Hi, we need a palm-sized toy camera quadcopter with propeller guards for the big retail chain that already takes our other toys. They reopen the price every year, so the craft on its own, without handset, has to leave here at 9 dollars or less and have no fat in it. They plan on 100,000 a year. It's for people aged 14 and up flying in living rooms. It should look like a grown-up camera drone, stream to a phone, and notice a wall about 0.5 m away on any of its four sides.

Over everything it can be 210 mm square and 95 mm high, and 80 g ready to fly. It runs on 3.7 V and must hover for 5.4 minutes. It has to take the spare cell the chain already sells: a 902035 pouch, 450 mAh, 12 g, 9 x 20 x 36.5 mm with its protection board, on a two-pole 2.0 mm plug. Owners take the cell out without tools and charge it on the chain's USB lead. The camera has to look level and at least 50 degrees down, and stay where it's put; setting it between flights is fine. On the ground it must keep 10 mm clear of the floor at any angle. People will fly this into walls and drop it, so plan on 1 m falls to a hard floor, and still let it climb when the cell is nearly flat.

We're a plastics moulder with a hand assembly line. Our presses take mouldings up to about 130 mm square, and we have no ultrasonic welder, so people put it together with screwdrivers and a glue needle.

## Design

**What 80 g and 3.7 V allow**

The cell is given: 12 g, 450 mAh. My mass budget is 62 g. Thin mouldings tend to come out heavier than planned, and these could bring the craft to about 71 g, so I size the hover at 71 g, or 17.8 gf a rotor.

The load cases are hover, full throttle on a sagging cell, flying into a wall, and a 1 m fall. At 80 g that fall carries 0.08 x 9.81 x 1 = 0.8 J.

**Four rotors without gears**

A geared motor could turn a bigger, slower propeller, but it adds two gears, a shaft and bearings to each corner. Brushless motors need a three-phase drive each. Both work against the 9 dollars. I put the propeller straight on a 7 x 20 mm brushed coreless motor.

- Hover takes an estimated 0.84 mN m at 17,900 rpm, against 1.1 mN m rated. At the full 80 g it is 0.84 x 20/17.8 = 0.94 mN m, still inside the rating.
- Current is 1.25 A a motor, so the winding makes 1.25² x 0.95 ohm = 1.5 W of heat.
- Full throttle gives an estimated 30 gf a rotor, or 120/71 = 1.7 times the weight. It takes 1.4 mN m, which is above the rating and all of the motor's short-time peak, so it is for bursts only.

The motor's own bushes are the only bearings. Two motors turn each way, so there are two propeller hands, moulded in PP.

The 62 mm propellers stand on an 88 mm square. That leaves 26 mm between neighbouring tips and 12.6 mm from a tip to the sensor turret's screw posts.

**Holding and cooling the motors**

Each can stands in a cup of the lower shell, under a lip of the upper shell's collar. A silicone pad, squeezed from 2.7 to 2.2 mm, keeps it up against the lip. If someone pushes on the propeller, ledges stop the can after 0.2 mm, and 0.4 of the hub's 0.6 mm gap over the collar remains.

Collar and cup have three flutes along the can. Wash enters at the top and leaves through the floor, taking the heat with it.

**A body that fits the presses**

The arms could be open beams under a cover, but two shells parted at the level of the arms make closed tubes, hide the wires and give the look. At its neck an arm is about 11.6 mm wide and high. Full thrust bends it there by only 0.29 N x 19.7 mm = 5.7 N mm, so moulding and knocks set the walls: 0.9 mm on curved skin and 1.05 to 1.15 mm on flats.

Both shells are ABS and about 108 mm square. Guards moulded on would bring them to 183 mm, past the presses, so guards and skids are separate. The lower shell needs one slide, for the battery bay. Eight screws from below close the body.

**Guards and skids that take the hits**

A full ring round each propeller guards it best, but with three spokes it is some 300 mm of rod, or 0.76 g in PP at the section used here. A loop reaching out from the pod needs about 130 mm and 0.36 g before its root. I took the loop, but it leaves the blades too open, so the last section goes back to the ring. Against a flat wall the loop touches about 16 mm before the blade tips do.

Guards and skids are PP, which bends where ABS would crack, and each can be replaced with a screwdriver. A guard's root fills a notch round the motor cup and takes one screw. Each skid is one U with two oval tenons and two screws. Its runner reaches 36 mm below the sockets, which sets the camera's height over the floor.

**Seeing walls on four sides**

Sensors in the body's sides would compete with the camera in front, the battery door behind and the power button on one flank. A turret on top puts four infrared emitters just above the blades, looking out between the arms. They pulse in turn, so one domed receiver serves all four.

Black ABS sleeves and black potting close off each emitter, and a black holder shields the receiver from light inside the turret.

**A camera set by hand**

A servo would add cost and mass for a job that is done between flights. The head turns on two 4 mm trunnions in a two-part mount. A 4 x 1 mm O-ring on each, squeezed from 1.0 to 0.8 mm, holds the angle. Lugs beside the trunnions stop it at level and at 60 degrees.

The mount is also the box for the Wi-Fi board, with slots underneath to cool it. The head's halves, the camera module and the lens plate are glued; the two halves of the mount are screwed together, with the Wi-Fi board trapped between them.

**Cell, current and wires**

Hover takes 14.5 W, or 3.9 A. With 80% of the cell used, 0.36 Ah / 3.9 A = 0.09 h. At full throttle the craft draws up to 8.5 A, against 9 A for the battery plug and 0.45 x 25 = 11 A for the cell.

The cell slides in from the tail between foam pads, with about 1 mm over it for swelling. It lies 5.6 mm behind the middle, to balance the camera. The door's tongue opens with a finger. The socket is on a flying lead that comes out past the tail, so it is plugged in the open and then stowed on the cell.

The flight board, 32 mm square FR4, lies over the cell. Motor and lamp wires run inside the arms to keyed plugs on it. The turret's plug has three poles and the Wi-Fi board's four, so they can't be swapped. The controller limits each motor to 2 A and stops all four if one stays at that limit for 0.2 s under part throttle. At full throttle 2 A is normal, so how to tell a blocked motor there has to be worked out before release.

**Assembly and service**

1. Pads, motors and lamps go into the lower shell.
2. The camera mount is built upside down in its cover, so that the flat cable can be latched in the open. It is then screwed under the belly.
3. The flight board goes in, its leads are plugged, and the power button is laid in its half hole.
4. The turret is screwed to the upper shell and plugged while that shell is held over the board. Then the body is closed.
5. Guards, skids, propellers, cell and door follow from outside.

Screws hold the body, the turret and the camera mount together, so no welder is needed and a motor can be changed.

**Check against the brief**

- 210 mm square: met, about 183 mm over the guards.
- 95 mm high: met, 85.2 mm.
- 80 g: met at the 62 g budget. At 71 g the rings below add about 4 x (0.76 - 0.36) = 1.6 g, which makes 72.6 g, so this is open until a craft with rings is weighed.
- 5.4 minutes of hover: worked out only, 0.36 / 3.9 x 60 = 5.5 minutes at 71 g, to be tested. Hover power grows with mass to the power of 1.5, so 72.6 g would leave 5.5 x (71/72.6)^1.5 = 5.3 minutes, which is short. The craft must stay within 71 g with its rings on.
- Climb on a nearly flat cell: an estimated 1.3 times the weight, to be tested.
- Wall at 0.5 m, and the stream to a phone: to be tested.
- Camera tilt of 50 degrees: met, 60. Whether the rings hold through vibration is to be tested.
- 10 mm over the floor: met, more than 16 mm at every angle of the head.
- 1 m falls and flying into walls: to be tested.
- Propeller guards: missed, as a finger or a shelf edge can still reach the blades over them.
- The chain's cell, out without tools: its 9 x 20 x 36.5 mm fit the bay with about 1 mm over them, and a finger opens the door. The 9 A and 25 C above are my parts list's, so the chain must still confirm its plug's make and polarity, and that plug and cell carry 8.5 A.
- 130 mm presses: met, 108 mm for the largest moulding.
- No ultrasonic welder: met, the housings are held by screws and glue. The boards must come with their parts and wires already soldered, and the turret's with the receiver's holder in place, as it can't go on after the receiver.
- 9 dollars: not costed. Parts, mouldings and hand assembly have to be priced at 100,000 a year, with rings and box, before release. Direct drive, brushed motors, one receiver and a hand-set camera serve it.

Other weak spots:

- The motor plugs are rated 2 A and see 2 A at full throttle, where the motors have no torque in reserve either. This stays open: the plugs need a higher rating, and the motors' heat at that load has to be measured.
- Stowing the battery lead takes some care from the owner, which I accept.

**Open blades and a bare cell**

Two weak spots I can't accept, as they can hurt someone. Both are still open and hold up the release.

- The guards shield outward only. They lie about 11 mm below the blade tips, so a shelf edge or a finger can still reach a propeller. Each guard must become a full ring at the blades' height, which the model that follows doesn't have. Three things have to be worked out for it. A guard goes on from below, where a closed ring would meet the arm. Two rings must share the 26 mm between neighbouring tips, so each stands closer to its blades than the loop does and must be stiff enough that a knock doesn't press it into them. And the 1.6 g that four rings add must be saved elsewhere. Tests must then show that a blade doesn't cut one, and what the ring takes from the thrust and the turret's view. The manual warns of fingers from every side, and will still have to warn of those from above and below, which a ring can't keep out.
- The cell is a bare pouch whenever it is out of the craft, and a pierced one can catch fire. So a hard box must be packed with the craft, for the cell to lie in on charge and in a pocket, with a notch that lets its lead out. It isn't in the model yet, and its size and material have to be settled. One is enough for a cell and its spare, as the other can stay in the craft.

The rings add mass, so hover time and climb have to be tested with them on. Rings and box both add cost, which counts toward the 9 dollars.

design.py (build123d, millimetres) builds the pieces and their assembly, and ends with product, the parts list, where each made piece names the folder of its shop programs. Its other words: bodies: what moves as one, the first standing still; joins: how the copies of a body hold; joints: a tree, each at 0 in the pose drawn; after: joints that move first; holds_by: the pair that keeps a setting, or hand, or load; stops: copies that meet at the end of a range; followers: pushed along until they touch; cables: drawn only; order: each copy with the way it comes from, and how far; show: about six seconds of the product at work; comes_out: pulls right out; in_place: wound, tied or threaded where it sits; limbs: a latch, tab or flap that bends as part of its piece; yearly: how many are made in a year; spec: the ratings, loads, sizes and flows of such a product; drives: what moves each axis; balances: it walks, flies, swims or balances. Part 1 of 2:

FILE: design.py
"""Toy camera quadcopter with propeller guards and an infrared obstacle turret. The nose points to -y."""

import functools
import math
from bisect import bisect

from build123d import *


WALL, THIN_WALL, FLAT_WALL = 0.9, 1, 1.05  # of the curved skin, of lids, and of flat walls and small mouldings
DRAFT, SHUT_OFF = 1, 3.2  # of walls, and of a mould's steel where it shuts on steel
PLAY = 0.2  # between mouldings that slide or nest
GATE_ROOM = 0.6  # in front of a gate's vestige
ROOT_R = 0.5  # where walls meet
CUT = Mode.SUBTRACT

# Airframe. Heights count from the seam between the shells; u runs out along an arm and v across it.
SPAN = 88
SEAM = 51  # above the floor
ARMS = (-45, -135, 135, 45)  # front left, front right, rear right, rear left
POD_U, POD_R = SPAN / math.sqrt(2), 9.8
WAIST, NECK_U, NECK_V = 20.3, 42.5, 5.8
RIM = ((WAIST / math.sqrt(2),) * 2, (22.5, 9.7), (32, 7.3), (NECK_U, NECK_V), (47, 6.3), (54, 8.5), (POD_U, POD_R))  # u, v
CROWN = ((0, 14.5, 0.64), (12, 13.4, 0.64), (23, 10.9, 0.62), (33, 8.2, 0.6), (NECK_U, 6, 0.6), (48, 6.2, 0.6), (55, 7.4, 0.62), (POD_U, 8, 0.64))  # u, height, fullness
KEEL = ((0, 13, 0.66), (12, 12.4, 0.66), (23, 10.4, 0.66), (33, 7.7, 0.66), (NECK_U, 5.6, 0.7), (48, 5.2, 0.78), (55, 5.2, 0.86), (POD_U, 5.2, 0.9))
FAN_U = 38  # inboard of this the sections fan round toward the waist
LEAN = 2  # of the skin at the seam
BEAD_W, BEAD_H = 0.8, 0.2
CHEVRON_U, CHEVRON_PITCH, CHEVRON_SWEEP, CHEVRON_W, CHEVRON_DEPTH, CHEVRON_FOOT = 30.3, 3.1, 35, 1.1, 0.2, 2.4
CROWN_FLAT = 13.7  # seat of the turret
COLLAR_D, COLLAR_TOP = 10.4, 13
COLLAR_WINDOW_U, COLLAR_WINDOW_W, COLLAR_WINDOW_Z, COLLAR_SLOT_W, COLLAR_SLOT_Z = 2.8, 4, 10.8, 1.3, 10.3
VENT_R, VENT, VENT_RIM = 6.7, 2, 0.5
CUP_D, CUP_Z = 10.8, -11.4
COLLAR_FLUTE_D, CUP_FLUTE_D, FLUTE_W = 8.5, 8.8, 4.4  # three air ways along the motor
OUTLET_R, OUTLET_SLOT = 2.8, (-3.2, 1, 5.7, 7)  # in the cup's floor, and u and v of two in the pod's
FLOOR = 1.15  # level walls of the lower shell
CUP_FLOOR, POD_FLOOR = CUP_Z + FLOOR, FLOOR - KEEL[-1][1]
POD_SCREW_U, POD_BOSS_Z = POD_U - 7.2, -8.6
ARM_SCREW_U = 38.5
RIB_U, TAB_U = 36, 23.5
LAMP_U, LAMP_WINDOW_U = 45.5, 50.2
BUTTON_D, BUTTON_SEAT, BUTTON_PLAY, SWITCH_TRAVEL = 3.4, -18.5, 0.3, 0.2

# Belly
BELLY_Z, LEDGE_Z, BELLY_W, BELLY_LEAN = -19, -8.4, 26.8, 5
BELLY_FRONT, BELLY_REAR = -24.2, 26
DECK_Z, DECK_Y = -6, 9.5  # a deck at each end of the bay carries the board's posts
DECK_WINDOWS, FLOOR_WINDOW = ((16, -14.3, -5), (18, 5, 17.5)), (16.5, -13.8, 3.5)  # width, front, rear
BAY_FRONT, BAY_STEP, TAIL_Y, BAY_DRAFT = -23.1, -20.3, 16.2, 0.5
DUCT_W, DUCT_REAR, DUCT_TOP, DUCT_NECK = 11.8, -15.9, LEDGE_Z - FLAT_WALL, (9, 2.9)  # walls the camera's lead off from the cell
CELL_T, CELL_W, CELL_L = 9, 20, 36.5  # 902035 pouch cell with its protection board
CELL_STOP, CELL_PAD, CELL_PAD_Z = DUCT_REAR + 1.1, (13, 7, 3), -13.2  # a foam pad at each end, squeezed to 2.15
CELL_Y = (CELL_STOP + BELLY_REAR - CELL_L) / 2
RAIL_X, RAIL_Z, RAIL_RAMP_Y, RAIL_RAMP = CELL_W / 2 + 0.3, (-14.6, -12.65), 17.5, 20
DOOR_W, GUIDE_X, GUIDE_L = 29, (11.1, 12.35), 13  # the door fits between the rear arms, its guides under the rails
LATCH_Y, LATCH_ROOT, LATCH_TIP = -2.5, -11, 5  # catch, root and end of the door's tongue, from the belly's rear face
LATCH_Z, LATCH_W, LATCH_T, LATCH_STOP, LATCH_ANGLE = BELLY_Z - 0.1, 9, 1.4, -22.05, 7.5
LATCH_WINDOW_W, BARB, BARB_L = 12.3, 0.8, 2.3

# Tapping screws 1.4 and their bosses
SCREW_D, SCREW_HEAD, PILOT, CLEAR, COUNTERBORE, BOSS_D, SEAT = 1.4, 2.7, 1.1, 1.6, 2.9, 3.1, 1.1

# Coreless motor 7 x 20 and propeller; the propeller's heights count from its hub's lower face
MOTOR_D, MOTOR_L, SHAFT_D, SHAFT_L = 7, 20, 1, 5
MOTOR_Z = COLLAR_TOP - FLAT_WALL
MOTOR_SEAT_R, MOTOR_SEAT_W, MOTOR_SEAT_Z = 3, 3.2, MOTOR_Z - MOTOR_L - PLAY  # a ledge on each of the cup's ribs, under the can's rim
HUB_Z, HUB_D, HUB_H, HUB_BORE = 13.6, 5, 8.2, 0.98  # the bore is on a ground core pin
BLADE = ((1.4, 3, 27, 1.5, 3.9), (4, 4, 26, 1.2, 3.9), (8, 6, 22, 1, 4.1), (13, 7.7, 17, 0.9, 4.4), (18, 8.3, 14, 0.9, 4.7), (23, 7.8, 11.5, 0.9, 5), (27, 6.3, 10, 0.85, 5.2), (29.6, 4.2, 9, 0.8, 5.3), (31, 1.6, 9, 0.75, 5.4))  # radius, chord, pitch angle, thickness, height
CAMBER, BLADE_EDGE = 0.04, 0.5
ROTORS = (("front left", -1, 56), ("front right", 1, 138), ("rear right", -1, 67), ("rear left", 1, 115))  # name, way of turning, blade angle

# Guard, from the motor's axis
GUARD = ((6.8, 3.1, -4.1), (24, 8.5, -3.5), (40, 13.5, -2.8), (47, 15.3, -0.8), (51.5, 14.2, 2.7), (54.3, 9, 6), (55, 0, 6.7))  # u, v, z of the rod's middle
GUARD_W, GUARD_H, GUARD_SWELL = 1.6, 2.2, 0.45  # the rod is stouter by the last at its root
GUARD_HEEL_U, GUARD_ROOT_Z = 2.6, -2.3  # the root is a crescent round the cup
GUARD_HORN_U = GUARD_HEEL_U - PLAY / 2 + GATE_ROOM  # its horns end short of the pod's notch, for the gate
GUARD_SCREW_U, GUARD_BOSS_TOP = 7.1, 0.7

# Skid, from the middle between its tenons
SKID_Z, SKID_U = -15, 32.6
TENON, TENON_L, TENON_DRAFT = (4.4, 3), 6, 0.6  # oval like the leg
SKID_SCREW_U, SKID_GRIP = 28, 3.5
LEG = ((-1.1, -0.1, -0.1, 5.8, 3.8), (-7, 1.2, 1.2, 4.4, 3.5), (-15, 2.6, 2.7, 3.6, 3.3), (-23, 3.7, 3.8, 3.2, 3.1), (-31.5, 4.4, 4.3, 3, 3))  # z, outward, lengthwise, section along and across the arm
RUNNER_D, SKID_BEND = 3, 3
SKID_FOOT = (-1.8, 10.2, 4.8)  # shift along the arm, length, width

# Flight board and its plugs
BOARD, BOARD_T, BOARD_Z, BOARD_SCREW = 32, 0.8, -1.8, 13
BOARD_TOP, BOARD_SCREWS = BOARD_Z + BOARD_T, ((-BOARD_SCREW, BOARD_SCREW), (BOARD_SCREW, -BOARD_SCREW))
SOCKET_ROW, SOCKET_OFFSET = 13, 8
PITCH, SOCKET_H, PLUG_H, SOCKET_SHIFT = 1.25, 4.2, 5.6, 0.45  # 1.25 mm wire-to-board series
TURRET_POLES, LINK_POLES = 3, 4  # unlike, so that the turret's and the Wi-Fi board's leads can't be swapped
POWER_Y, POWER_PITCH, POWER_HOLE, POWER_WIRE, POWER_BEND = 10, 2, 1.1, 1.2, 3.7  # the flying lead to the cell
POWER_W, POWER_H, POWER_SOCKET_L, POWER_ENTRY, POWER_GRIP = 5.9, 4.6, 10, 4.8, 6  # 2.0 mm wire-to-wire battery series with solid pins
POWER_STOWED = (5.7, 8)  # where the socket's mouth lies on the cell
SWITCH_X, SWITCH_AXIS, SWITCH_TIP, SWITCH_PEGS = -14, 1.65, 2.05, 4.25
BAROMETER, FOAM, FOAM_R = (6.5, -6.5), (5, 3), 0.6
AERIAL_PAD = (0, 14.4)

# Turret; heights count from the plane of its barrels
TURRET_Z, TURRET_R, TURRET_BOTTOM = 73, 15, -5.6
TURRET_DOME = ((14.7, 2.8), (13.3, 5.4), (8, 8.2), (0, 9.2))
TURRET_BAND, TURRET_ROOM = 2.6, 13.2
TURRET_FOOT, TURRET_FOOT_D = SEAM + CROWN_FLAT - TURRET_Z, 18
PANEL, PANEL_DEPTH = ((6.4, 2.6), (12.9, 7), (16, 7)), 0.25
POST_R, POST_D, POST_TOP = 16.1, 5, 4.8  # a full wall round the screws' wells
BARREL_D, BARREL_SEAT, BARREL_END, BARREL_NECK, HOOD_D = 6.4, 14.2, 17.4, 4.9, 8.3
EYE_D, EYE_TOP = 6, 12.2
EYE_SEAT, HOLDER_D, HOLDER_TOP, HOLDER_SLOT = 5, 8.2, 7.8, (1.1, 4.9)
TURRET_BOARD_D, TURRET_BOARD_Z, TURRET_REST_R = 23, -3.7, 10.4
EMITTER_R, EMITTER_PINS_R, LEAD_PITCH = 10.2, 7.6, 2.54
SEAL_D, SEAL_T = 3.85, 1.2  # the sleeve's well behind the emitter's flange
TURRET_LEAD_X, TURRET_SCREWS = -3, ((3.6, 6.2), (3.6, -6.2))
SPIGOT = (3, 5.2)  # clear way for a three-pole plug
TURRET_WINDOW = (0.6, 7, -3.8, 3.8)  # lightens the floor inside the foot

# Camera; sizes count from its tilt axis
TILT_Y, TILT_Z, TILT = -33.3, 26.2, 60
HEAD_W, HEAD_H, HEAD_R, HEAD_BACK = 17, 14, 2.8, 6.7
NOSE = ((4, 0.2, 0.2), (7.9, 1.6, 2.2))  # ahead of the axis, narrower by, lower by
WINDOW_W, WINDOW_H, WINDOW_T, LENS_D = 12, 8.4, 1.1, 4.4
WINDOW_GATE_X, WINDOW_GATE_D = 4.5, 1.2  # on the lens plate's back
MODULE, MODULE_BACK, MODULE_RIB_X, MODULE_RIB_Z = 8, 1.4, 2.1, 2.3
TRUNNION_D, TRUNNION_END, RING_X, RING_CORD, RING_SEAT, LUG_R = 4, 12.4, 10.8, 1, 2.8, 3.2  # O-ring 4 x 1 squeezed by a fifth
COVER_BED_R, TRAY_BED_R = LUG_R + 0.15, TRUNNION_D / 2 + 0.15  # the lug turns in the cover
CHEEK_R, CHEEK_IN, CHEEK_OUT, CHEEK_LINE = 5, 8.75, 14, 11.2
BOX_W, BOX_FRONT, BOX_REAR, BOX_BOTTOM, BOX_TOP = 27.2, 9.3, 38, -3.6, SEAM + BELLY_Z - TILT_Z
ARM_TOP, CHEEK_SCREW, LUG_SCREW, LUG_D = 2.5, (11.2, 6.8), (14.3, 12.4), 5.1
MOUNT_SCREW = (11.8, 27)
CEILING_X, CEILING_WINDOWS = 10.4, ((18, 24.8), (29.2, 33.8))  # where the belly's floor closes the box
SLOTS, SLOT_W, SLOT_Y = 6, 1.5, (21.5, 35.5)  # cool the Wi-Fi board
WIFI_W, WIFI_FRONT, WIFI_REAR, WIFI_RESTS = 23.2, BOX_FRONT + 1.25, BOX_REAR - 1.25, ((9.8, 16.5), (9.8, 35))
WIFI_LEAD_Y, FLEX_SOCKET_Y, WIFI_AERIAL_PAD = 12.9, 20, (-7.5, 21)
FLEX_W = 10.2  # way for an 18-pole flat cable of 0.5 pitch, which is 9.5 wide


def slope(degrees):
    return math.tan(math.radians(degrees))


def both(x, y):
    return (x, y), (-x, y)


def post(d, z0, z1, draft=DRAFT, mode=Mode.ADD):
    """A round boss or hole, d across at z0, that narrows toward z1."""
    plane = Plane((0, 0, z0), (1, 0, 0), (0, 0, z1 - z0))
    high = abs(z1 - z0)
    add(Solid.make_cone(d / 2, d / 2 - high * slope(draft), high, plane) if draft else Solid.make_cylinder(d / 2, high, plane), mode=mode)


def pilot(z0, z1):
    """The hole of a tapping screw that enters at z0."""
    post(PILOT + 0.04, z0, z1, draft=0.6, mode=CUT)


def rectangle(x0, x1, y0, y1, z, r=0.0):
    outline = Wire.make_polygon([(x0, y0, z), (x1, y0, z), (x1, y1, z), (x0, y1, z)])
    return outline.fillet_2d(r, outline.vertices()) if r else outline


def closed(faces):
    solid = Solid(Shell(faces))
    return solid if solid.volume > 0 else Solid(solid.wrapped.Reversed())


def block(x0, x1, y0, y1, z0, z1, r=0.0, draft=DRAFT, mode=Mode.ADD):
    """A rib, pad or pocket with corner radius r that narrows from z0 toward z1."""
    less = abs(z1 - z0) * slope(draft)
    foot, top = ([(x0 + d, y0 + d, z), (x1 - d, y0 + d, z), (x1 - d, y1 - d, z), (x0 + d, y1 - d, z)] for z, d in ((z0, 0), (z1, less)))
    sides = [[foot[k - 1], foot[k], top[k], top[k - 1]] for k in range(4)]
    solid = closed([Face(Wire.make_polygon(corners)) for corners in (foot, top, *sides)])
    add(solid.fillet(r, [edge for edge in solid.edges() if abs(edge.tangent_at().Z) > 0.1]) if r else solid, mode=mode)


def oval(length, width, plane):
    return plane * Wire([Edge.make_ellipse(length / 2, width / 2, start_angle=a, end_angle=a + 180) for a in (0, 180)])


def turned(profile, axis=Axis.Z):
    """Adds the ring or disc whose half section is the profile (x, z)."""
    add(Solid.revolve(Face(Wire.make_polygon([(x, 0, z) for x, z in profile])), 360, axis))


# The skin of body, arms and pods: sections from the rim at the seam to the crown or keel over the arm's middle


@functools.cache
def rail(points, start):
    curve = Edge.make_spline([Vector(p) for p in points], tangents=[Vector(start), Vector(1, 0, 0)])
    return [tuple(curve.position_at(k / 400)) for k in range(401)]


def between(points, k):
    i = max(0, min(int(k), len(points) - 2))
    return [a + (b - a) * (k - i) for a, b in zip(points[i], points[i + 1])]


def station(points, u):
    i = max(0, min(bisect(points, (u,)) - 1, len(points) - 2))
    return between(points, i + min((u - points[i][0]) / (points[i + 1][0] - points[i][0]), 1))


@functools.cache
def skin_point(side, s, t):
    """s runs from the waist to the motor, t from the rim to the arm's middle."""
    rim, heights = Vector(between(rail(RIM, (1, -1, 0)), 400 * s)), rail(CROWN if side > 0 else KEEL, (1, 0, 0))
    fan = (rim.X - RIM[0][0]) / (FAN_U - RIM[0][0])
    foot = Vector(FAN_U * (0.1 * fan + 2.18 * fan**2 - 1.28 * fan**3) if fan < 1 else rim.X, 0)
    _, high, full = station(heights, rim.X)
    lean = slope(LEAN) * full * high / (rim - foot).length
    a, b, c, d = (1 - t) ** 3, 3 * t * (1 - t) ** 2, 3 * t * t * (1 - t), t**3
    plan = foot + (rim - foot) * (a + b * (1 - lean) + c * full)
    return plan + Vector(0, 0, station(heights, plan.length)[1] * (b * full + c + d))


@functools.cache
def skin(side, inset=0.0):
    """The solid above (1) or below (-1) the seam, inset from the outside."""
    rows, columns, net = 24, 8, []
    for i in range(rows + 1):
        net.append([])
        for j in range(columns + 1):
            s, t = i / rows, j / columns
            along = skin_point(side, min(s + 0.01, 1), t) - skin_point(side, max(s - 0.01, 0), t)
            up = skin_point(side, s, min(t + 0.01, 1)) - skin_point(side, s, max(t - 0.01, 0))
            u, v, z = skin_point(side, s, t) - up.cross(along).normalized() * inset
            u, v = ((u + v) / 2,) * 2 if i == 0 else (POD_U, v) if i == rows else (u, v)
            net[-1].append(Vector(u * (i > 0 or j < columns), v * (j < columns), side * z * (j > 0)))
    flank = Face.make_surface_from_array_of_points(net, tol=0.01, min_deg=3, max_deg=5)
    pod = Face.revolve(flank.edges().sort_by(Axis.X)[-1], 180, Axis((POD_U, 0, 0), (0, 0, -1)))
    sheet = Shell([face.rotate(Axis.Z, arm) for arm in ARMS for face in (flank, flank.mirror(Plane.XZ), pod)])
    rim = Wire([edge for edge in sheet.edges() if abs(edge.position_at(0.5).Z) < 1e-4])
    return closed([*sheet.faces(), Face(rim)])


def on_arms(u=0):
    return PolarLocations(u, len(ARMS), ARMS[0])


def beads(side):
    """What stands proud of the skin: a bead round each neck and, on top, the rims of the pods' vents."""
    with BuildPart() as proud:
        with on_arms(NECK_U):
            Box(BEAD_W, 20, 20)
        if side > 0:
            with on_arms(POD_U):
                with PolarLocations(VENT_R, 3):
                    block(-VENT / 2 - VENT_RIM, VENT / 2 + VENT_RIM, -VENT / 2 - VENT_RIM, VENT / 2 + VENT_RIM, 3, 9)
        add(skin(side, -BEAD_H), mode=Mode.INTERSECT)
    return proud.part


def inner_fittings(side):
    """What stands in the room of both shells: the cradles of the lamps and the seat of the button."""
    with BuildPart() as fittings:
        with on_arms(LAMP_U + 1):
            block(0.05, 1, -2.5, 2.5, -side * 0.1, side * 7, draft=-0.5)
        block(-WAIST - 2, BUTTON_SEAT, -3.2, 3.2, -side * 0.1, side * 9, draft=-0.5)
    return fittings.part


def seam_notches():
    """Half in each shell: the beds of the lamps and the button's hole."""
    with BuildPart() as notches:
        with on_arms(LAMP_U + 2):
            Cylinder(1.5 + PLAY / 2, 3, rotation=(0, 90, 0))
        with Locations((-WAIST + 0.5, 0, 0)):
            Cylinder(BUTTON_D / 2 + 0.12, 4, rotation=(0, 90, 0))
    return notches.part


def chevrons():
    reach = 8
    back = reach * slope(CHEVRON_SWEEP)
    with BuildPart() as grooves:
        with BuildSketch(Plane.XY.offset(CHEVRON_FOOT)):
            for k in range(3):
                with on_arms(CHEVRON_U + k * CHEVRON_PITCH):
                    Polygon((0, 0), (back, -reach), (back + CHEVRON_W, -reach), (CHEVRON_W, 0), (back + CHEVRON_W, reach), (back, reach), align=None)
        extrude(amount=CROWN_FLAT)
        add(skin(1, CHEVRON_DEPTH), mode=CUT)
    return grooves.part


def collar_room():
    """The motor's bore in a collar, the flutes under its windows, and the three slots that open it to the side."""
    with BuildPart() as flutes:
        with PolarLocations(0, 3, 60):
            block(2, 6, -COLLAR_WINDOW_W / 2 + 0.1, COLLAR_WINDOW_W / 2 - 0.1, 4, COLLAR_WINDOW_Z, draft=0.6)
        post(COLLAR_FLUTE_D, 4, COLLAR_TOP, mode=Mode.INTERSECT)
    with BuildPart() as slot:
        block(3, 6, -COLLAR_SLOT_W / 2 - 0.05, COLLAR_SLOT_W / 2 + 0.05, 4, COLLAR_SLOT_Z, draft=0.5)
        lintel = (COLLAR_D / 2 - (COLLAR_SLOT_Z - 4) * slope(DRAFT) + 0.02, 0, COLLAR_SLOT_Z)
        split(bisect_by=Plane(lintel, z_dir=(1, 0, slope(SHUT_OFF))), keep=Keep.BOTTOM)  # its foot runs 0.15 into the pod
    with BuildPart() as room:
        with PolarLocations(0, 3):
            add(slot.part)
        post(MOTOR_D + 0.25, 4, MOTOR_Z, draft=0.6)
        post(MOTOR_D + 1.6, 5.6, 6.9, draft=30)  # lead-in
        post(3.6, MOTOR_Z - 1, COLLAR_TOP)
        add(flutes.part)
    return room.part


def make_upper_shell():
    with BuildPart() as room:
        add(skin(1, WALL))
        split(bisect_by=Plane.XY.offset(CROWN_FLAT - FLAT_WALL), keep=Keep.BOTTOM)
        add(inner_fittings(1), mode=CUT)
        for u in (ARM_SCREW_U, POD_SCREW_U):
            with on_arms(u):
                post(BOSS_D + 0.1, 0, 12, draft=-0.6, mode=CUT)
    with BuildPart() as shell:
        add(skin(1))
        split(bisect_by=Plane.XY.offset(CROWN_FLAT), keep=Keep.BOTTOM)
        add(beads(1))
        add(chevrons(), mode=CUT)
        with on_arms(POD_U):
            with BuildPart(mode=Mode.PRIVATE) as collar:
                post(COLLAR_D, 4, COLLAR_TOP)
                fillet(collar.edges().sort_by(Axis.Z)[-1], 0.5)
                with PolarLocations(0, 3, 60):
                    block(COLLAR_WINDOW_U, 6, -COLLAR_WINDOW_W / 2, COLLAR_WINDOW_W / 2, COLLAR_TOP + 0.1, COLLAR_WINDOW_Z, mode=CUT)
            add(collar.part)
        add(room.part, mode=CUT)
        add(seam_notches(), mode=CUT)
        with on_arms(POD_U):
            add(collar_room(), mode=CUT)
            with PolarLocations(VENT_R, 3):
                block(-VENT / 2, VENT / 2, -VENT / 2, VENT / 2, 9, 3.5, r=0.4, draft=0.6, mode=CUT)
        for u, deep in ((ARM_SCREW_U, 5.2), (POD_SCREW_U, 6)):
            with on_arms(u):
                pilot(0, deep)
        with Locations(*TURRET_SCREWS):
            post(CLEAR, CROWN_FLAT, CROWN_FLAT - 2, draft=0, mode=CUT)
        with Locations((TURRET_LEAD_X, 0)):
            spigot(FLAT_WALL + 0.1, CROWN_FLAT, CROWN_FLAT - 2, mode=CUT)
    return shell.part


def spigot(more, z0, z1, mode=Mode.ADD):
    """The way of the turret's plug, whose poles lie along y, wider by more on each side."""
    block(-SPIGOT[0] / 2 - more, SPIGOT[0] / 2 + more, -SPIGOT[1] / 2 - more, SPIGOT[1] / 2 + more, z0, z1, r=0.3 + more, draft=0.6, mode=mode)


def belly_half_width(z):
    return BELLY_W / 2 + (z - BELLY_Z) * slope(BELLY_LEAN)


def belly_section(y, z0, z1, inset=0.0):
    return Wire.make_polygon([(s * (belly_half_width(z) - inset), y, z) for s, z in ((-1, z0), (1, z0), (1, z1), (-1, z1))])


def belly_prism(y0, y1, z0, z1, inset=0.0):
    return Solid.extrude(Face(belly_section(y0, z0, z1, inset)), (0, y1 - y0, 0))


def bay_floor(y):
    return BELLY_Z + FLOOR + (BELLY_REAR - y) * slope(BAY_DRAFT)


def bay():
    """The battery bay, open at the tail and drafted toward it."""

    def length(y0, y1, top):
        less = [(BELLY_REAR - y) * slope(BAY_DRAFT) for y in (y0, y1)]
        return Solid.make_loft([belly_section(y, bay_floor(y), top - d, FLAT_WALL + d) for y, d in zip((y0, y1), less)], ruled=True)

    ramp_x = RAIL_X + (RAIL_RAMP_Y - BAY_FRONT) * slope(BAY_DRAFT)
    with BuildPart() as rails:  # guide the cell from the mouth on, and roof the door's guides
        with Locations(Plane.XZ.offset(-BAY_FRONT)):
            block(RAIL_X, 16, *RAIL_Z, 0, BAY_FRONT - BELLY_REAR, draft=BAY_DRAFT)
            block(RAIL_X, 16, BELLY_Z, RAIL_Z[0] + 0.5, 0, BAY_FRONT - TILT_Y - MOUNT_SCREW[1] - 2, draft=BAY_DRAFT)  # for the camera's screw
        split(bisect_by=Plane((ramp_x, RAIL_RAMP_Y, 0), z_dir=(1, -slope(RAIL_RAMP), 0)))
        mirror(about=Plane.YZ)
    with BuildPart() as room:
        add(length(BAY_FRONT, BAY_STEP, LEDGE_Z - 0.8))
        add(length(BAY_STEP, TAIL_Y, DECK_Z - FLAT_WALL))
        add(length(TAIL_Y, BELLY_REAR, -FLOOR))
        add(rails.part, mode=CUT)
        with Locations(Plane.XZ.offset(-BAY_FRONT)):  # walls of the duct
            block(-DUCT_W / 2 - FLAT_WALL, DUCT_W / 2 + FLAT_WALL, BELLY_Z, 0, 0, BAY_FRONT - CELL_STOP, draft=BAY_DRAFT, mode=CUT)
    return room.part


def duct_mouth():
    """The lower part of the way from the camera's mount up to the flight board."""
    with BuildPart() as mouth:
        block(-DUCT_W / 2, DUCT_W / 2, BAY_FRONT, DUCT_REAR, BELLY_Z, DUCT_TOP, r=0.6, draft=0.6)
    return mouth.part


def duct_neck():
    """Its upper part, behind the nose, which lets a four-pole plug through."""
    with BuildPart() as neck:
        block(-DUCT_NECK[0] / 2, DUCT_NECK[0] / 2, DUCT_REAR - DUCT_NECK[1] - 0.1, DUCT_REAR - 0.1, DECK_Z + 0.5, DUCT_TOP, r=0.6, draft=0.6)
    return neck.part


def nose(inset, z):
    """The hollow front of the belly, which follows the rim down to z."""
    rim = skin(-1, inset).faces().filter_by(GeomType.PLANE)[0]
    with BuildPart() as front:
        add(Solid.extrude(rim.moved(Pos(0, 0.15 if inset else -0.08, 0)), (0, z * slope(-0.6 if inset else 0.6), z)))
        add(belly_prism(-30, -12, z, 0, inset), mode=Mode.INTERSECT)
    return front.part


def cup(mode=Mode.ADD):
    post(CUP_D + 0.1, GUARD_ROOT_Z + 0.5, CUP_Z, draft=1.2, mode=mode)


def pod_room():
    """In a pod: three ribs grip the motor. The propeller's wash passes between them, as do the leads, and leaves by the floors."""
    with BuildPart() as room:
        with PolarLocations(0, 3, 60):
            block(OUTLET_R, 5, -FLUTE_W / 2, FLUTE_W / 2, 0, CUP_Z, draft=0.6)
        post(CUP_FLUTE_D, 0, CUP_Z, draft=0.6, mode=Mode.INTERSECT)
        post(MOTOR_D + 0.11, 0, CUP_FLOOR, draft=0.6)  # grips the can's lower end
        with PolarLocations(0, 3):
            block(MOTOR_SEAT_R, MOTOR_D / 2 + 0.5, -MOTOR_SEAT_W / 2, MOTOR_SEAT_W / 2, CUP_FLOOR, MOTOR_SEAT_Z, mode=CUT)  # stops the can before the hub meets the collar
        post(MOTOR_D + 0.6, POD_FLOOR + 0.1, POD_FLOOR - 0.7, draft=30)  # lead-in
        post(MOTOR_D + 0.6, POD_FLOOR + 0.1, 0, draft=-0.6)
        u0, u1, v0, v1 = OUTLET_SLOT
        for side in (1, -1):
            block(u0, u1, *sorted((side * v0, side * v1)), POD_FLOOR + 0.2, -6, r=0.5)
    return room.part


def tenon(more, length, plane):
    """The skid's oval tenon, wider by more, along the plane's z from its root."""
    less = 2 * length * slope(TENON_DRAFT)
    add(Solid.make_loft([oval(TENON[0] + more - d, TENON[1] + more - d, plane.offset(z)) for z, d in ((0, 0), (length, less))], ruled=True))


def flare(more, high, plane):
    """The chamfer at that root, and the lead-in of its socket."""
    add(Solid.make_loft([oval(TENON[0] + more + d, TENON[1] + more + d, plane.offset(z)) for z, d in ((0, high), (high, -0.2))], ruled=True))


def arm_sockets():
    """What is sunk into an arm from below: the screws' wells and pilots, the skid's socket and the notch for the guard's root."""
    with BuildPart() as sockets:
        with Locations((POD_U, 0)):
            block(GUARD_HEEL_U - PLAY / 2, POD_R + 1, -POD_R - 1, POD_R + 1, GUARD_ROOT_Z, -6, draft=-DRAFT)
            cup(CUT)
        with Locations((POD_U + GUARD_SCREW_U, 0)):
            post(PILOT + 0.04, GUARD_ROOT_Z, GUARD_BOSS_TOP, draft=0.6)
        with Locations((ARM_SCREW_U, 0), (POD_SCREW_U, 0)):
            post(COUNTERBORE, -SEAT, POD_BOSS_Z, draft=-0.6)
            post(CLEAR, -SEAT, 0, draft=0)
        tenon(PLAY, TENON_L + 3, Plane((SKID_U, 0, SKID_Z)))
        flare(PLAY, 0.5, Plane((SKID_U, 0, SKID_Z)))
        with Locations((SKID_SCREW_U, 0)):
            post(PILOT + 0.04, SKID_Z, SKID_Z + SKID_GRIP, draft=0.6)
    return sockets.part


def skid_pocket():
    """Cores out the skid's socket from above, over its screw."""
    with BuildPart() as pocket:
        block(SKID_SCREW_U - 1.5, SKID_SCREW_U + 1.35, -1.6, 1.6, SKID_Z + SKID_GRIP, -3, r=1.2, draft=-DRAFT)
    return pocket.part


def make_lower_shell():
    well_d = COUNTERBORE + 2 * THIN_WALL
    with BuildPart() as below:  # under an arm: cup, screw boss and the skid's socket
        with Locations((POD_U, 0)):
            cup()
        chamfer(below.edges().sort_by(Axis.Z)[0], 0.3)
        with Locations((POD_SCREW_U, 0)):
            post(well_d + 0.25, -3, POD_BOSS_Z, draft=0.5)
        add(Solid.make_loft([rectangle(SKID_SCREW_U - 2.4, SKID_U + 3.3, -2.55, 2.55, SKID_Z, 2.4), rectangle(SKID_SCREW_U - 2.8, SKID_U + 3.9, -3, 3, -4, 2.85)], ruled=True))
    with BuildPart() as within:  # in an arm: rib, bosses, floor and the roof of the guard's notch
        block(RIB_U - 0.5, RIB_U + 0.5, -8, 8, 0.1, -8, draft=-0.5)
        block(RIB_U - 1, RIB_U + 1, -4.3, 4.3, 0.2, -3.6, mode=CUT)
        with Locations((ARM_SCREW_U, 0), (POD_SCREW_U, 0)):
            post(well_d, 0.7, -12, draft=-0.6)
        block(LAMP_U + 1.5, POD_U + POD_R, -POD_R, POD_R, POD_FLOOR, -6, draft=0)  # flat floor of the pod
        for v in (7, -11):
            block(TAB_U - 0.5, TAB_U + 0.5, v, v + 4, 0.1, -10, draft=-0.5)
        with Locations((POD_U, 0)):
            block(GUARD_HEEL_U - FLAT_WALL, POD_R + 1, -POD_R - 1, POD_R + 1, GUARD_ROOT_Z + FLOOR, -6, draft=-DRAFT)
    with BuildPart() as above:  # over the seam: spigots and tabs that locate the upper shell, and the guard's boss
        with Locations((ARM_SCREW_U, 0), (POD_SCREW_U, 0)):
            post(well_d, 0.7, 0, draft=-0.6)
            post(BOSS_D + 0.6, 0.7, 0, draft=12, mode=CUT)
        with Locations((POD_U + GUARD_SCREW_U, 0)):
            post(BOSS_D, GUARD_ROOT_Z + 0.5, GUARD_BOSS_TOP)
        for u, v0, v1 in ((RIB_U, 4.35, 5.45), (TAB_U, 7, 8.1)):
            for side in (1, -1):
                block(u - 0.5, u + 0.5, *sorted((side * v0, side * v1)), 0, 1, draft=3)
    with BuildPart() as comb:  # two slots squeeze the flying lead, which takes the pull off its solder
        block(-POWER_PITCH - 0.6, POWER_PITCH + 0.6, TAIL_Y + 0.1, WAIST - 0.3, -1.5, 0, draft=0)
        with Locations(*both(POWER_PITCH / 2, POWER_Y + 2 * POWER_BEND)):
            block(0.05 - POWER_WIRE / 2, POWER_WIRE / 2 - 0.05, -3, POWER_WIRE / 2, 0, -2, r=0.5, draft=0, mode=CUT)
    with BuildPart() as room:
        add(skin(-1, WALL))
        add(nose(WALL, DECK_Z))
        for front, rear in ((-30, -DECK_Y), (DECK_Y, 30)):
            block(-belly_half_width(DECK_Z), belly_half_width(DECK_Z), front, rear, DECK_Z, BELLY_Z, draft=-0.6, mode=CUT)
        with GridLocations(2 * BOARD_SCREW, 2 * BOARD_SCREW, 2, 2):
            post(BOSS_D, BOARD_Z, DECK_Z - 0.5, draft=-DRAFT, mode=CUT)
        add(inner_fittings(-1), mode=CUT)
        with on_arms():
            add(within.part, mode=CUT)
    with BuildPart() as belly:
        add(belly_prism(-30, BELLY_REAR, BELLY_Z, LEDGE_Z))
        split(bisect_by=Plane((0, BELLY_FRONT, BELLY_Z), z_dir=(0, 1, slope(1.5))))
        add(belly_prism(12, BELLY_REAR, LEDGE_Z, 0))
        add(nose(0.0, LEDGE_Z))
    with BuildPart() as shell:
        add(skin(-1))
        add(beads(-1))
        add(belly.part)
        with on_arms():
            add(below.part)
        add(room.part, mode=CUT)
        with on_arms():
            add(above.part)
        add(comb.part)
        add(bay(), mode=CUT)
        with BuildPart(mode=CUT):
            for width, front, rear in DECK_WINDOWS:
                block(-width / 2, width / 2, front, rear, DECK_Z + 0.5, DECK_Z - 2, r=1, draft=0.5)
            block(-FLOOR_WINDOW[0] / 2, FLOOR_WINDOW[0] / 2, *FLOOR_WINDOW[1:], BELLY_Z, BELLY_Z + 2, r=2)  # the camera's mount covers it
            block(-LATCH_W / 2 - 0.4, LATCH_W / 2 + 0.4, BELLY_REAR + LATCH_ROOT, BELLY_REAR + LATCH_Y + PLAY / 2, BELLY_Z, BELLY_Z + 2, r=0.3)  # takes the barb; the tongue covers it
            add([duct_mouth(), duct_neck(), seam_notches()])
            with on_arms():
                add([arm_sockets(), skid_pocket()])
            with on_arms(POD_U):
                add(pod_room())
            with on_arms(LAMP_WINDOW_U):
                post(2.4, -6, -3)
            with Locations(*BOARD_SCREWS):
                post(PILOT + 0.04, BOARD_Z, DECK_Z, draft=0.6)
            with Locations(*both(MOUNT_SCREW[0], TILT_Y + MOUNT_SCREW[1])):
                post(PILOT + 0.04, BELLY_Z, BELLY_Z + 4.1, draft=0.6)
            with Locations(*both(MOUNT_SCREW[0] + 0.1, 0)):
                block(-0.4, 0.4, BAY_FRONT, TILT_Y + MOUNT_SCREW[1] - 2, BELLY_Z, RAIL_Z[1] - FLOOR - 0.3, draft=0.5)  # cores out the rib ahead of that screw
            with Locations(*both((DUCT_W / 2 + FLAT_WALL + RAIL_X) / 2, 0)):
                block(-1.55, 1.55, BAY_FRONT + 0.1, DUCT_REAR + 0.6, BELLY_Z, BELLY_Z + 2, r=0.6)  # lightens the floor beside the duct
        with Locations(*[(-x, y) for x, y in BOARD_SCREWS]):
            post(CLEAR - PLAY, BOARD_Z, BOARD_TOP + 0.5, draft=3)  # locates the board
    return shell.part


def latch_window():
    """Round the door's tongue: free at its sides, and below as far as the bar that stops it."""
    with BuildPart() as window:
        with Locations(Plane.XZ):
            block(-LATCH_WINDOW_W / 2, LATCH_WINDOW_W / 2, LATCH_STOP, BELLY_Z + BARB + 2 * PLAY, -THIN_WALL, -LATCH_ROOT, draft=SHUT_OFF)
    return window.part


def make_battery_door():
    """From the belly's rear face. Its guides run under the bay's rails. Its tongue points back from a frame under the floor: 4 N on the end lifts the barb out, and a pull on the door draws it further in."""
    frame_x, bar_z, floor = LATCH_WINDOW_W / 2 + 1.15, LATCH_STOP - 1, BELLY_Z + FLOOR
    front, top = LATCH_ROOT - 2, BELLY_Z + BARB
    with BuildPart() as tongue:
        with BuildSketch(Plane.YZ):
            Polygon((front, LATCH_Z - 0.1), (LATCH_Y - BARB_L, LATCH_Z), (LATCH_Y - 0.5, top), (LATCH_Y, top), (LATCH_Y, LATCH_Z), (LATCH_TIP, LATCH_Z - 0.1), (LATCH_TIP, LATCH_Z - LATCH_T + 0.1), (front, LATCH_Z - LATCH_T - 0.1), align=None)
        extrude(amount=LATCH_W / 2, both=True)
        with Locations(Plane.XZ):
            block(-LATCH_W / 2, LATCH_W / 2, LATCH_STOP, 0, -LATCH_ROOT + 0.1, -LATCH_TIP, draft=SHUT_OFF, mode=Mode.INTERSECT)
    with BuildPart() as frame:
        with Locations(Plane.XZ):
            block(-frame_x, frame_x, LATCH_STOP + 0.1, LATCH_Z + 0.05, 0, -front, draft=0.6)
        split(bisect_by=Plane((0, front, LATCH_Z - LATCH_T - 0.3), z_dir=(0, slope(4), 1)))
    with BuildPart() as guide:
        with Locations(Plane.XZ):
            block(*GUIDE_X, floor + 0.05, RAIL_Z[0] + 0.3, 0, GUIDE_L, draft=BAY_DRAFT)
        chamfer(guide.faces().sort_by(Axis.Y)[0].edges(), 0.3)
        with Locations(Plane.XZ):
            block(*GUIDE_X, floor + 0.05, -FLOOR - PLAY, 0, 1.6, draft=BAY_DRAFT)  # stiffens the plate up to the roof
        with BuildSketch(Plane.YZ.offset(frame_x - 1.1)):  # grip, which stiffens it across the window
            Polygon((THIN_WALL, bar_z), (2.9, bar_z + 0.5), (2.9, top), (THIN_WALL, CELL_PAD_Z + 2), align=None)
        extrude(amount=1.1)
        mirror(about=Plane.YZ)
    with BuildPart() as door:
        add(belly_prism(0, THIN_WALL, BELLY_Z, 0))
        block(-DOOR_W / 2, DOOR_W / 2, 0, THIN_WALL, BELLY_Z, 0, draft=0, mode=Mode.INTERSECT)
        with Locations(Plane.XZ):
            block(-frame_x, frame_x, bar_z, BELLY_Z, 0, -THIN_WALL, draft=0)
        add([frame.part, guide.part])
        add(latch_window(), mode=CUT)
        add(tongue.part)
    return door.part


def make_cell_pad():
    """At its free thickness."""
    width, high, thick = CELL_PAD
    with BuildPart() as pad:
        block(-width / 2, width / 2, -high / 2, high / 2, 0, thick, r=FOAM_R, draft=0)
    return pad.part


def make_power_button():
    """Along z from the seat of its flange, which lies inside the shells."""
    push = SWITCH_X - SWITCH_TIP - BUTTON_SEAT - BUTTON_PLAY
    with BuildPart() as button:
        turned([(0, -push), (0.8, -push), (0.85, -FLAT_WALL), (2.45, -FLAT_WALL), (2.5, 0), (BUTTON_D / 2, 0), (BUTTON_D / 2 - 0.05, 3), (0, 3)])
        fillet(button.edges().sort_by(Axis.Z)[-1], 0.6)
    return button.part


def make_motor_pad():
    """A rubber horseshoe, open toward the leads and flat at the cup's ledges, which the motor squeezes by 0.5."""
    with BuildPart() as pad:
        with BuildSketch():
            Circle(MOTOR_D / 2 - 0.1)
            with Locations((-1.2, 0)):
                SlotOverall(6, 3.6, mode=CUT)
            with Locations((-MOTOR_D / 2, 0)):
                Rectangle(3.4, MOTOR_D, mode=CUT)
            with PolarLocations(MOTOR_D / 2, 3):
                Rectangle(MOTOR_D - 2 * MOTOR_SEAT_R + PLAY, MOTOR_D, mode=CUT)
        extrude(amount=MOTOR_Z - MOTOR_L - CUP_FLOOR + 0.5)
    return pad.part


def blade_plane(row, hand):
    """x along the chord toward the leading edge, y up."""
    radius, _, pitch, _, high = row
    return Plane((radius, 0, high), (0, hand * math.cos(math.radians(pitch)), math.sin(math.radians(pitch))), (hand, 0, 0))


def aerofoil(row, hand):
    """A cambered section whose edges end in a land."""
    _, chord, _, thick, _ = row
    back, front = [[(x, side * BLADE_EDGE / 2) for side in (1, -1)] for x in (-chord / 2, chord / 2)]
    upper = Edge.make_bezier(front[0], (0.15 * chord, 2 * CAMBER * chord + thick - BLADE_EDGE / 2), back[0])
    lower = Edge.make_bezier(back[1], (0.15 * chord, 2 * CAMBER * chord - thick + BLADE_EDGE / 2), front[1])
    return blade_plane(row, hand) * Wire([upper, Edge.make_line(*back), lower, Edge.make_line(*front[::-1])])


def propeller(hand):
    """hand: 1 turns anticlockwise seen from above, -1 clockwise."""
    with BuildPart() as prop:
        with BuildSketch(Plane.YZ):
            with BuildLine():
                Polyline((0, HUB_H), (0, 0), (HUB_D / 2 - 0.15, 0), (HUB_D / 2, 2.6), (HUB_D / 2, 5.2))
                Spline((HUB_D / 2, 5.2), (1.7, 7.3), (0, HUB_H), tangents=((-0.03, 1), (-1, 0)))
            make_face()
        revolve(axis=Axis.Z)
        with PolarLocations(0, 2):
            add(Solid.make_loft([aerofoil(row, hand) for row in BLADE]))
        post(HUB_BORE, 0, MOTOR_Z + SHAFT_L - HUB_Z, draft=0, mode=CUT)
        post(SHAFT_D + 0.4, 0, 0.4, draft=35, mode=CUT)
    return prop.part


def make_propeller_a():
    return propeller(-1)


def make_propeller_b():
    return propeller(1)


def guard_path():
    return Edge.make_spline([Vector(p) for p in GUARD], tangents=[Vector(GUARD[1]) - Vector(GUARD[0]), Vector(0, -1, 0)])


def make_guard():
    path, steps = guard_path(), 20
    sections, web = [], (GUARD_W + GUARD_SWELL) / 2 + 0.05
    for k in range(steps + 1):
        along, swell = path % (k / steps), GUARD_SWELL * max(0, 1 - 2 * k / steps)
        sections.append(oval(GUARD_H + swell, GUARD_W + swell, Plane(path @ (k / steps), Vector(0, 0, 1).cross(along).cross(along), along)))
    with BuildPart() as root:  # fills the notch in the pod, flush with the skin; its horns and its rim bear on either side of the screw
        block(GUARD_HORN_U, POD_R + 1, -POD_R - 1, POD_R + 1, GUARD_ROOT_Z, -6)
        post(CUP_D + PLAY, GUARD_ROOT_Z, -6, draft=-DRAFT, mode=CUT)
        add(skin(-1).rotate(Axis.Z, -ARMS[0]).moved(Pos(-POD_U, 0, 0)), mode=Mode.INTERSECT)
    with BuildPart() as guard:
        add(Solid.make_loft(sections))
        with Locations(Plane((*GUARD[0][:2], 0), (GUARD[1][0] - GUARD[0][0], GUARD[1][1] - GUARD[0][1], 0))):
            block(0, 2.3, -web, web, GUARD_ROOT_Z, GUARD[0][2], draft=0.5)  # web from the rod up to the root's face
        mirror(about=Plane.XZ)
        add(root.part)
        with Locations((GUARD_SCREW_U, 0)):
            post(CLEAR, GUARD_ROOT_Z, GUARD_ROOT_Z - SEAT, draft=0, mode=CUT)
            block(-4, COUNTERBORE / 2, -COUNTERBORE / 2, COUNTERBORE / 2, GUARD_ROOT_Z - SEAT, -6, r=COUNTERBORE / 2 - 0.1, draft=-DRAFT, mode=CUT)
    return guard.part


def make_skid():
    half = SKID_U / math.sqrt(2)
    z, x, y = LEG[-1][:3]
    floor = z - SKID_BEND
    with BuildPart() as skid:
        add(Solid.make_loft([oval(along, across, Plane((out, half + on, high), (1, 1, 0), (0, 0, 1))) for high, out, on, along, across in LEG]))
        with BuildLine() as runner:
            FilletPolyline((x, half + y, z), (x, half + y, floor), (x, 0, floor), radius=SKID_BEND - 0.1)
        sweep(Face(oval(RUNNER_D, RUNNER_D, Plane((x, half + y, z), (1, 1, 0), (0, 0, 1)))), runner.line)
        shift, length, width = SKID_FOOT
        add(Solid.extrude(Face(oval(length, width, Plane((shift / math.sqrt(2), half + shift / math.sqrt(2), 0), (1, 1, 0), (0, 0, 1)))), (0, 0, LEG[0][0])))
        seat = Plane((0, half, 0), (1, 1, 0), (0, 0, 1))
        tenon(0, TENON_L, seat)
        chamfer(skid.edges().group_by(Axis.Z)[-1], 0.3)
        flare(0, 0.4, seat)
        with Locations(seat.location * Pos(SKID_SCREW_U - SKID_U, 0)):
            post(CLEAR, 0, LEG[0][0], draft=0, mode=CUT)
        mirror(about=Plane.XZ)
    return skid.part


# Turret


def turret_dome(inset):
    (r, z), *rest = TURRET_DOME
    with BuildPart() as dome:
        with BuildSketch(Plane.XZ):
            with BuildLine():
                crown = Spline((r - inset, z - inset / 2), *[(a - inset * a / r * 0.8, b - inset * (1 - 0.3 * a / r)) for a, b in rest], tangents=((-0.4, 1), (-1, 0)))
                Polyline(crown @ 1, (0, 0), (r - inset + 0.05, 0), crown @ 0)
            make_face()
        revolve(axis=Axis.Z)
    return dome.part


def barrel(d, r0, r1, mode=Mode.ADD):
    """Four times round the turret: a cylinder from radius r0 to r1."""
    with PolarLocations((r0 + r1) / 2, 4):
        Cylinder(d / 2, r1 - r0, rotation=(0, 90, 0), mode=mode)


def barrel_seats():
    barrel(BARREL_NECK + PLAY, TURRET_ROOM - 1, BARREL_SEAT, CUT)
    barrel(BARREL_D + PLAY, BARREL_SEAT, BARREL_END, CUT)


def band_lines(z):
    """The panels' edges run on across the band, from the seam to z."""
    with on_arms():
        for side in (1, -1):
            v = side * PANEL[-1][1]
            with Locations(Rot(0, 0, math.degrees(math.asin(v / TURRET_R)))):
                block(TURRET_R - 0.25, TURRET_R + 1, -0.3, 0.3, 0, z, draft=-DRAFT, mode=CUT)


def make_turret_cap():
    with BuildPart() as panels:
        with BuildSketch(Plane.XY.offset(TURRET_BAND + 0.6)):
            with on_arms():
                Polygon(*[(u, -v) for u, v in PANEL], *PANEL[::-1], align=None)
        extrude(amount=8)
        add(turret_dome(PANEL_DEPTH), mode=CUT)
    with BuildPart() as room:
        add(turret_dome(THIN_WALL + PANEL_DEPTH))
        block(-TURRET_ROOM, TURRET_ROOM, -TURRET_ROOM, TURRET_ROOM, 0, 10, mode=Mode.INTERSECT)
        split(bisect_by=Plane.XY.offset(HOLDER_TOP + PLAY / 2), keep=Keep.BOTTOM)
        with on_arms(TURRET_REST_R):
            post(1.4, -0.1, 10, draft=-DRAFT, mode=CUT)
    with BuildPart() as cap:
        add(turret_dome(0))
        post(2 * TURRET_R, 0, TURRET_BAND)
        band_lines(TURRET_BAND)
        add(panels.part, mode=CUT)
        barrel(HOOD_D, 10, TURRET_R - 0.1)
        split(bisect_by=Plane.XY)
        with on_arms(POST_R):
            with BuildPart(mode=Mode.PRIVATE) as tower:
                post(POST_D, 0, POST_TOP)
                fillet(tower.edges().sort_by(Axis.Z)[-1], 0.9)
            add(tower.part)
        post(EYE_D + 1.6, 7.8, TURRET_DOME[-1][1] + 0.2, draft=10)
        add(room.part, mode=CUT)
        with on_arms(TURRET_REST_R):
            post(1.4, 0, TURRET_BOARD_Z + BOARD_T)  # holds the board down
        barrel_seats()
        post(EYE_D + 0.2, HOLDER_TOP, 10, draft=0.6, mode=CUT)
        with on_arms(POST_R):
            pilot(0, POST_TOP - FLAT_WALL)
    return cap.part

def make_turret_base():
    floor = TURRET_BOTTOM + FLAT_WALL
    with BuildPart() as room:
        turned([(0, 0), (TURRET_R - 1.25, 0), (TURRET_R - 1.45, floor + 0.5), (TURRET_R - 1.9, floor), (0, floor)])
        block(-TURRET_ROOM, TURRET_ROOM, -TURRET_ROOM, TURRET_ROOM, 0, floor, mode=Mode.INTERSECT)
        with on_arms(POST_R):
            post(POST_D + 0.1, 0, floor, draft=-0.6, mode=CUT)
    with BuildPart() as base:
        turned([(0, 0), (TURRET_R, 0), (TURRET_R - 0.05, -TURRET_BAND), (TURRET_R - 0.3, -TURRET_BAND - 0.1), (TURRET_R - 0.35, TURRET_BOTTOM + 1.1), (TURRET_R - 1.2, TURRET_BOTTOM), (0, TURRET_BOTTOM)])
        band_lines(-TURRET_BAND - 0.1)
        barrel(HOOD_D, 10, TURRET_R - 0.1)
        split(bisect_by=Plane.XY, keep=Keep.BOTTOM)
        with on_arms(POST_R):
            post(POST_D, 0, TURRET_BOTTOM, draft=0.5)
        add(room.part, mode=CUT)
        post(TURRET_FOOT_D, TURRET_BOTTOM, TURRET_FOOT)
        post(TURRET_FOOT_D - 2, TURRET_FOOT, TURRET_BOTTOM, mode=CUT)
        with Locations((TURRET_LEAD_X, 0)):
            spigot(FLAT_WALL, TURRET_BOTTOM, TURRET_FOOT - FLAT_WALL)
        level = base.edges().filter_by_position(Axis.Z, TURRET_BOTTOM - 0.01, TURRET_BOTTOM + 0.01)
        fillet([edge for edge in level if math.hypot(*tuple(edge @ 0)[:2]) < TURRET_FOOT_D / 2 + 0.1], ROOT_R)  # roots of foot and spigot
        with Locations(*TURRET_SCREWS):
            post(BOSS_D + 0.2, TURRET_BOTTOM, TURRET_FOOT)
            post(BOSS_D, floor, TURRET_BOARD_Z)
            post(CLEAR - PLAY, TURRET_BOARD_Z, TURRET_BOARD_Z + 1.3, draft=3)  # clocks the board
            pilot(TURRET_FOOT, TURRET_FOOT + 3.7)
        with on_arms(TURRET_REST_R):
            post(1.5, floor, TURRET_BOARD_Z)
        with GridLocations(0, HOLDER_D, 1, 2):
            post(1.5, floor, TURRET_BOARD_Z)  # back the board under the receiver's holder
        with Locations((TURRET_LEAD_X, 0)):
            spigot(0, floor, TURRET_FOOT - FLAT_WALL, mode=CUT)
        block(*TURRET_WINDOW, TURRET_BOTTOM, floor, r=2, mode=CUT)
        barrel_seats()
        with on_arms(POST_R):
            post(CLEAR, 0, -SEAT, draft=0, mode=CUT)
            post(COUNTERBORE - 0.1, -SEAT, TURRET_BOTTOM, draft=-0.5, mode=CUT)
    return base.part


def make_emitter_sleeve():
    """Along z from the emitter's flange, which it encloses. Its head and its collar lie on either side of the turret's wall."""
    collar, seat, end = (r - EMITTER_R - 1 for r in (TURRET_ROOM - PLAY / 2, BARREL_SEAT, BARREL_END))
    neck, well, back, bore = BARREL_NECK / 2, SEAL_D / 2, -1 - SEAL_T, 1.52
    with BuildPart() as sleeve:
        turned([(well + 0.02, back), (well + 0.92, back), (well + 0.92, collar), (neck, collar), (neck, seat), (BARREL_D / 2, seat), (BARREL_D / 2 - 0.05, end - 0.3), (BARREL_D / 2 - 0.3, end), (2.2, end), (bore, seat), (bore, 0.2), (bore + 0.2, 0), (well, 0)])
    return sleeve.part


def make_receiver_holder():
    """A black cup that shuts the turret's light out of the receiver, on a stem that takes a knock on its dome down to the board."""
    wide, long = (size / 2 for size in HOLDER_SLOT)
    underside, board = EYE_SEAT - THIN_WALL, TURRET_BOARD_Z + BOARD_T
    with BuildPart() as holder:
        post(HOLDER_D, HOLDER_TOP, underside, draft=0.6)
        block(-wide - THIN_WALL, wide + THIN_WALL, -long - THIN_WALL, long + THIN_WALL, underside, board, r=1.2, draft=0.6)
        post(EYE_D + 0.12, HOLDER_TOP, EYE_SEAT, draft=0.6, mode=CUT)
        block(-wide, wide, -long, long, EYE_SEAT, board, r=0.3, draft=0.6, mode=CUT)
    return holder.part


# Camera


def head_section(y, inset=0.0, narrower=0.0, lower=0.0):
    w, h = (HEAD_W - narrower) / 2 - inset, (HEAD_H - lower) / 2 - inset
    return Plane.XZ * rectangle(-w, w, -h, h, -y, HEAD_R - inset - lower / 4)


def trunnions():
    """Both halves of the head carry half of them."""
    with BuildPart() as pins:
        with Locations(Plane.YZ):
            post(TRUNNION_D, HEAD_W / 2 - 0.5, TRUNNION_END - 0.3, draft=0)
            post(TRUNNION_D, TRUNNION_END - 0.3, TRUNNION_END, draft=40)
        with BuildSketch(Plane.YZ.offset(HEAD_W / 2 - 0.5)):
            with BuildLine():
                arc = CenterArc((0, 0), LUG_R, 0, 180 - TILT)
                Polyline(arc @ 1, (0, 0), arc @ 0)
            make_face()
        extrude(amount=RING_X - 0.95 - HEAD_W / 2 + 0.5)
        mirror(about=Plane.YZ)
    return pins.part


def make_head_front():
    (knee, *at_knee), (face, *at_face) = NOSE
    inner = face - WINDOW_T - FLAT_WALL
    with BuildPart() as ribs:  # hold the module, and reach into the back half to locate it
        with Locations(Plane.XZ):
            for side in (1, -1):
                with Locations(*both(MODULE_RIB_X, 0)):
                    block(-0.55, 0.55, *sorted((side * (MODULE / 2 + 0.1), side * HEAD_H)), -0.1, inner + 1, draft=-0.5)
                with Locations((0, MODULE_RIB_Z), (0, -MODULE_RIB_Z)):
                    block(*sorted((side * (MODULE / 2 + 0.1), side * HEAD_W)), -0.55, 0.55, -0.1, inner + 1, draft=-0.5)
    with BuildPart() as front:
        add(Solid.make_loft([head_section(0), head_section(-knee, 0, *at_knee), head_section(-face, 0, *at_face)], ruled=True))
        fillet(front.faces().sort_by(Axis.Y)[0].edges(), 0.7)
        with BuildPart(mode=CUT) as room:
            add(Solid.make_loft([head_section(0, FLAT_WALL), head_section(-knee + 0.2, FLAT_WALL, *at_knee), head_section(-inner, FLAT_WALL, 0.9, 1.2)], ruled=True))
            add(ribs.part, mode=CUT)
            roots = [edge for edge in room.edges(Select.NEW) if abs(edge.tangent_at().Y) > 0.5]
            fillet([*roots, *room.faces().sort_by(Axis.Y)[0].edges()], ROOT_R)
        with BuildPart():
            add(trunnions())
            split(bisect_by=Plane.XZ)
        with Locations(Plane.XZ):
            for side in (1, -1):
                with Locations((0, MODULE_RIB_Z), (0, -MODULE_RIB_Z)):
                    block(*sorted((side * (HEAD_W / 2 - 2.4), side * (HEAD_W / 2 - FLAT_WALL - PLAY / 2))), -0.55, 0.55, 0, -1, draft=3)
            with Locations(*both(MODULE_RIB_X, 0)):
                block(-0.55, 0.55, HEAD_H / 2 - 2.4, HEAD_H / 2 - FLAT_WALL - PLAY / 2, 0, -1, draft=3)
            block(-WINDOW_W / 2 - 0.1, WINDOW_W / 2 + 0.1, -WINDOW_H / 2 - 0.1, WINDOW_H / 2 + 0.1, face, face - WINDOW_T, r=1.3, mode=CUT)
            post(LENS_D + 0.2, face, inner - 0.1, mode=CUT)
            with Locations(*both(WINDOW_GATE_X, 0)):
                post(WINDOW_GATE_D + 2 * GATE_ROOM, face, inner - 0.1, mode=CUT)  # takes the lens plate's gate, either way up
    return front.part


def head_back_body(inset):
    with BuildPart() as body:
        add(Solid.make_loft([head_section(0, inset), head_section(HEAD_BACK - inset, inset, 0.3, 0.3)], ruled=True))
        fillet(body.faces().sort_by(Axis.Y)[-1].edges(), 2.6 - inset)
    return body.part


def head_openings():
    with BuildPart() as openings:
        with Locations(Plane.XZ):
            block(-FLEX_W / 2 - 0.25, FLEX_W / 2 + 0.25, -HEAD_H, 0.6, -HEAD_BACK - 1, -1.4, draft=SHUT_OFF)  # way of the flex
            block(-0.65, 0.65, HEAD_H / 2 - 2, HEAD_H, -HEAD_BACK - 1, -3.4)
    return openings.part


def make_head_back():
    with BuildPart() as back:
        add(head_back_body(0))
        add(head_back_body(FLAT_WALL), mode=CUT)
        with BuildPart():
            add(trunnions())
            split(bisect_by=Plane.XZ, keep=Keep.BOTTOM)
        add(head_openings(), mode=CUT)
    return back.part


def make_lens_plate():
    with BuildPart() as plate:
        block(-WINDOW_W / 2, WINDOW_W / 2, -WINDOW_H / 2, WINDOW_H / 2, 0, WINDOW_T + 0.2, r=1.2)
        block(-WINDOW_W / 2 + 0.7, WINDOW_W / 2 - 0.7, -WINDOW_H / 2 + 0.7, WINDOW_H / 2 - 0.7, WINDOW_T + 0.2, WINDOW_T, r=0.7, draft=30, mode=CUT)
        post(LENS_D + 0.1, 0, WINDOW_T + 0.1, draft=-15, mode=CUT)
    return plate.part


def camera_housing(top, arm_top, bearing_r):
    """The half of the camera's mount between the plane of the tilt axis and z = top: box, lugs, arms and cheeks."""
    side = math.copysign(1, top)
    with BuildPart() as cheek:
        turned([(CHEEK_IN, 0), (CHEEK_IN + 0.1, CHEEK_R), (CHEEK_LINE - 0.3, CHEEK_R), (CHEEK_LINE, CHEEK_R - 0.25), (CHEEK_LINE + 0.3, CHEEK_R), (CHEEK_OUT - 0.1, CHEEK_R), (CHEEK_OUT, 0)], Axis.X)
        rims = cheek.edges().filter_by(GeomType.CIRCLE).sort_by(Axis.X)
        fillet(rims[-1], 2.2)
        split(bisect_by=Plane.XY, keep=Keep.TOP if side > 0 else Keep.BOTTOM)
        block(CHEEK_IN + 0.1, BOX_W / 2 - 0.1, 2, BOX_FRONT + 0.6, 0, arm_top, r=0.6)
        with Locations(LUG_SCREW):
            post(LUG_D, 0, top, draft=0.6)
        with Locations(Plane.YZ):
            post(TRUNNION_D + 0.3, CHEEK_IN - 1, TRUNNION_END + GATE_ROOM, draft=0, mode=CUT)
            post(2 * bearing_r, CHEEK_IN - 1, RING_X - 0.75, draft=0, mode=CUT)
            post(2 * RING_SEAT, RING_X - 0.75, RING_X + 0.75, draft=0, mode=CUT)
        mirror(about=Plane.YZ)
    with BuildPart() as half:
        block(-BOX_W / 2, BOX_W / 2, BOX_FRONT, BOX_REAR, 0, top, r=1.6)
        block(-BOX_W / 2 + FLAT_WALL, BOX_W / 2 - FLAT_WALL, BOX_FRONT + FLAT_WALL, BOX_REAR - FLAT_WALL, 0, top - side * FLAT_WALL, r=0.7, mode=CUT)
        add(cheek.part)
    return half.part
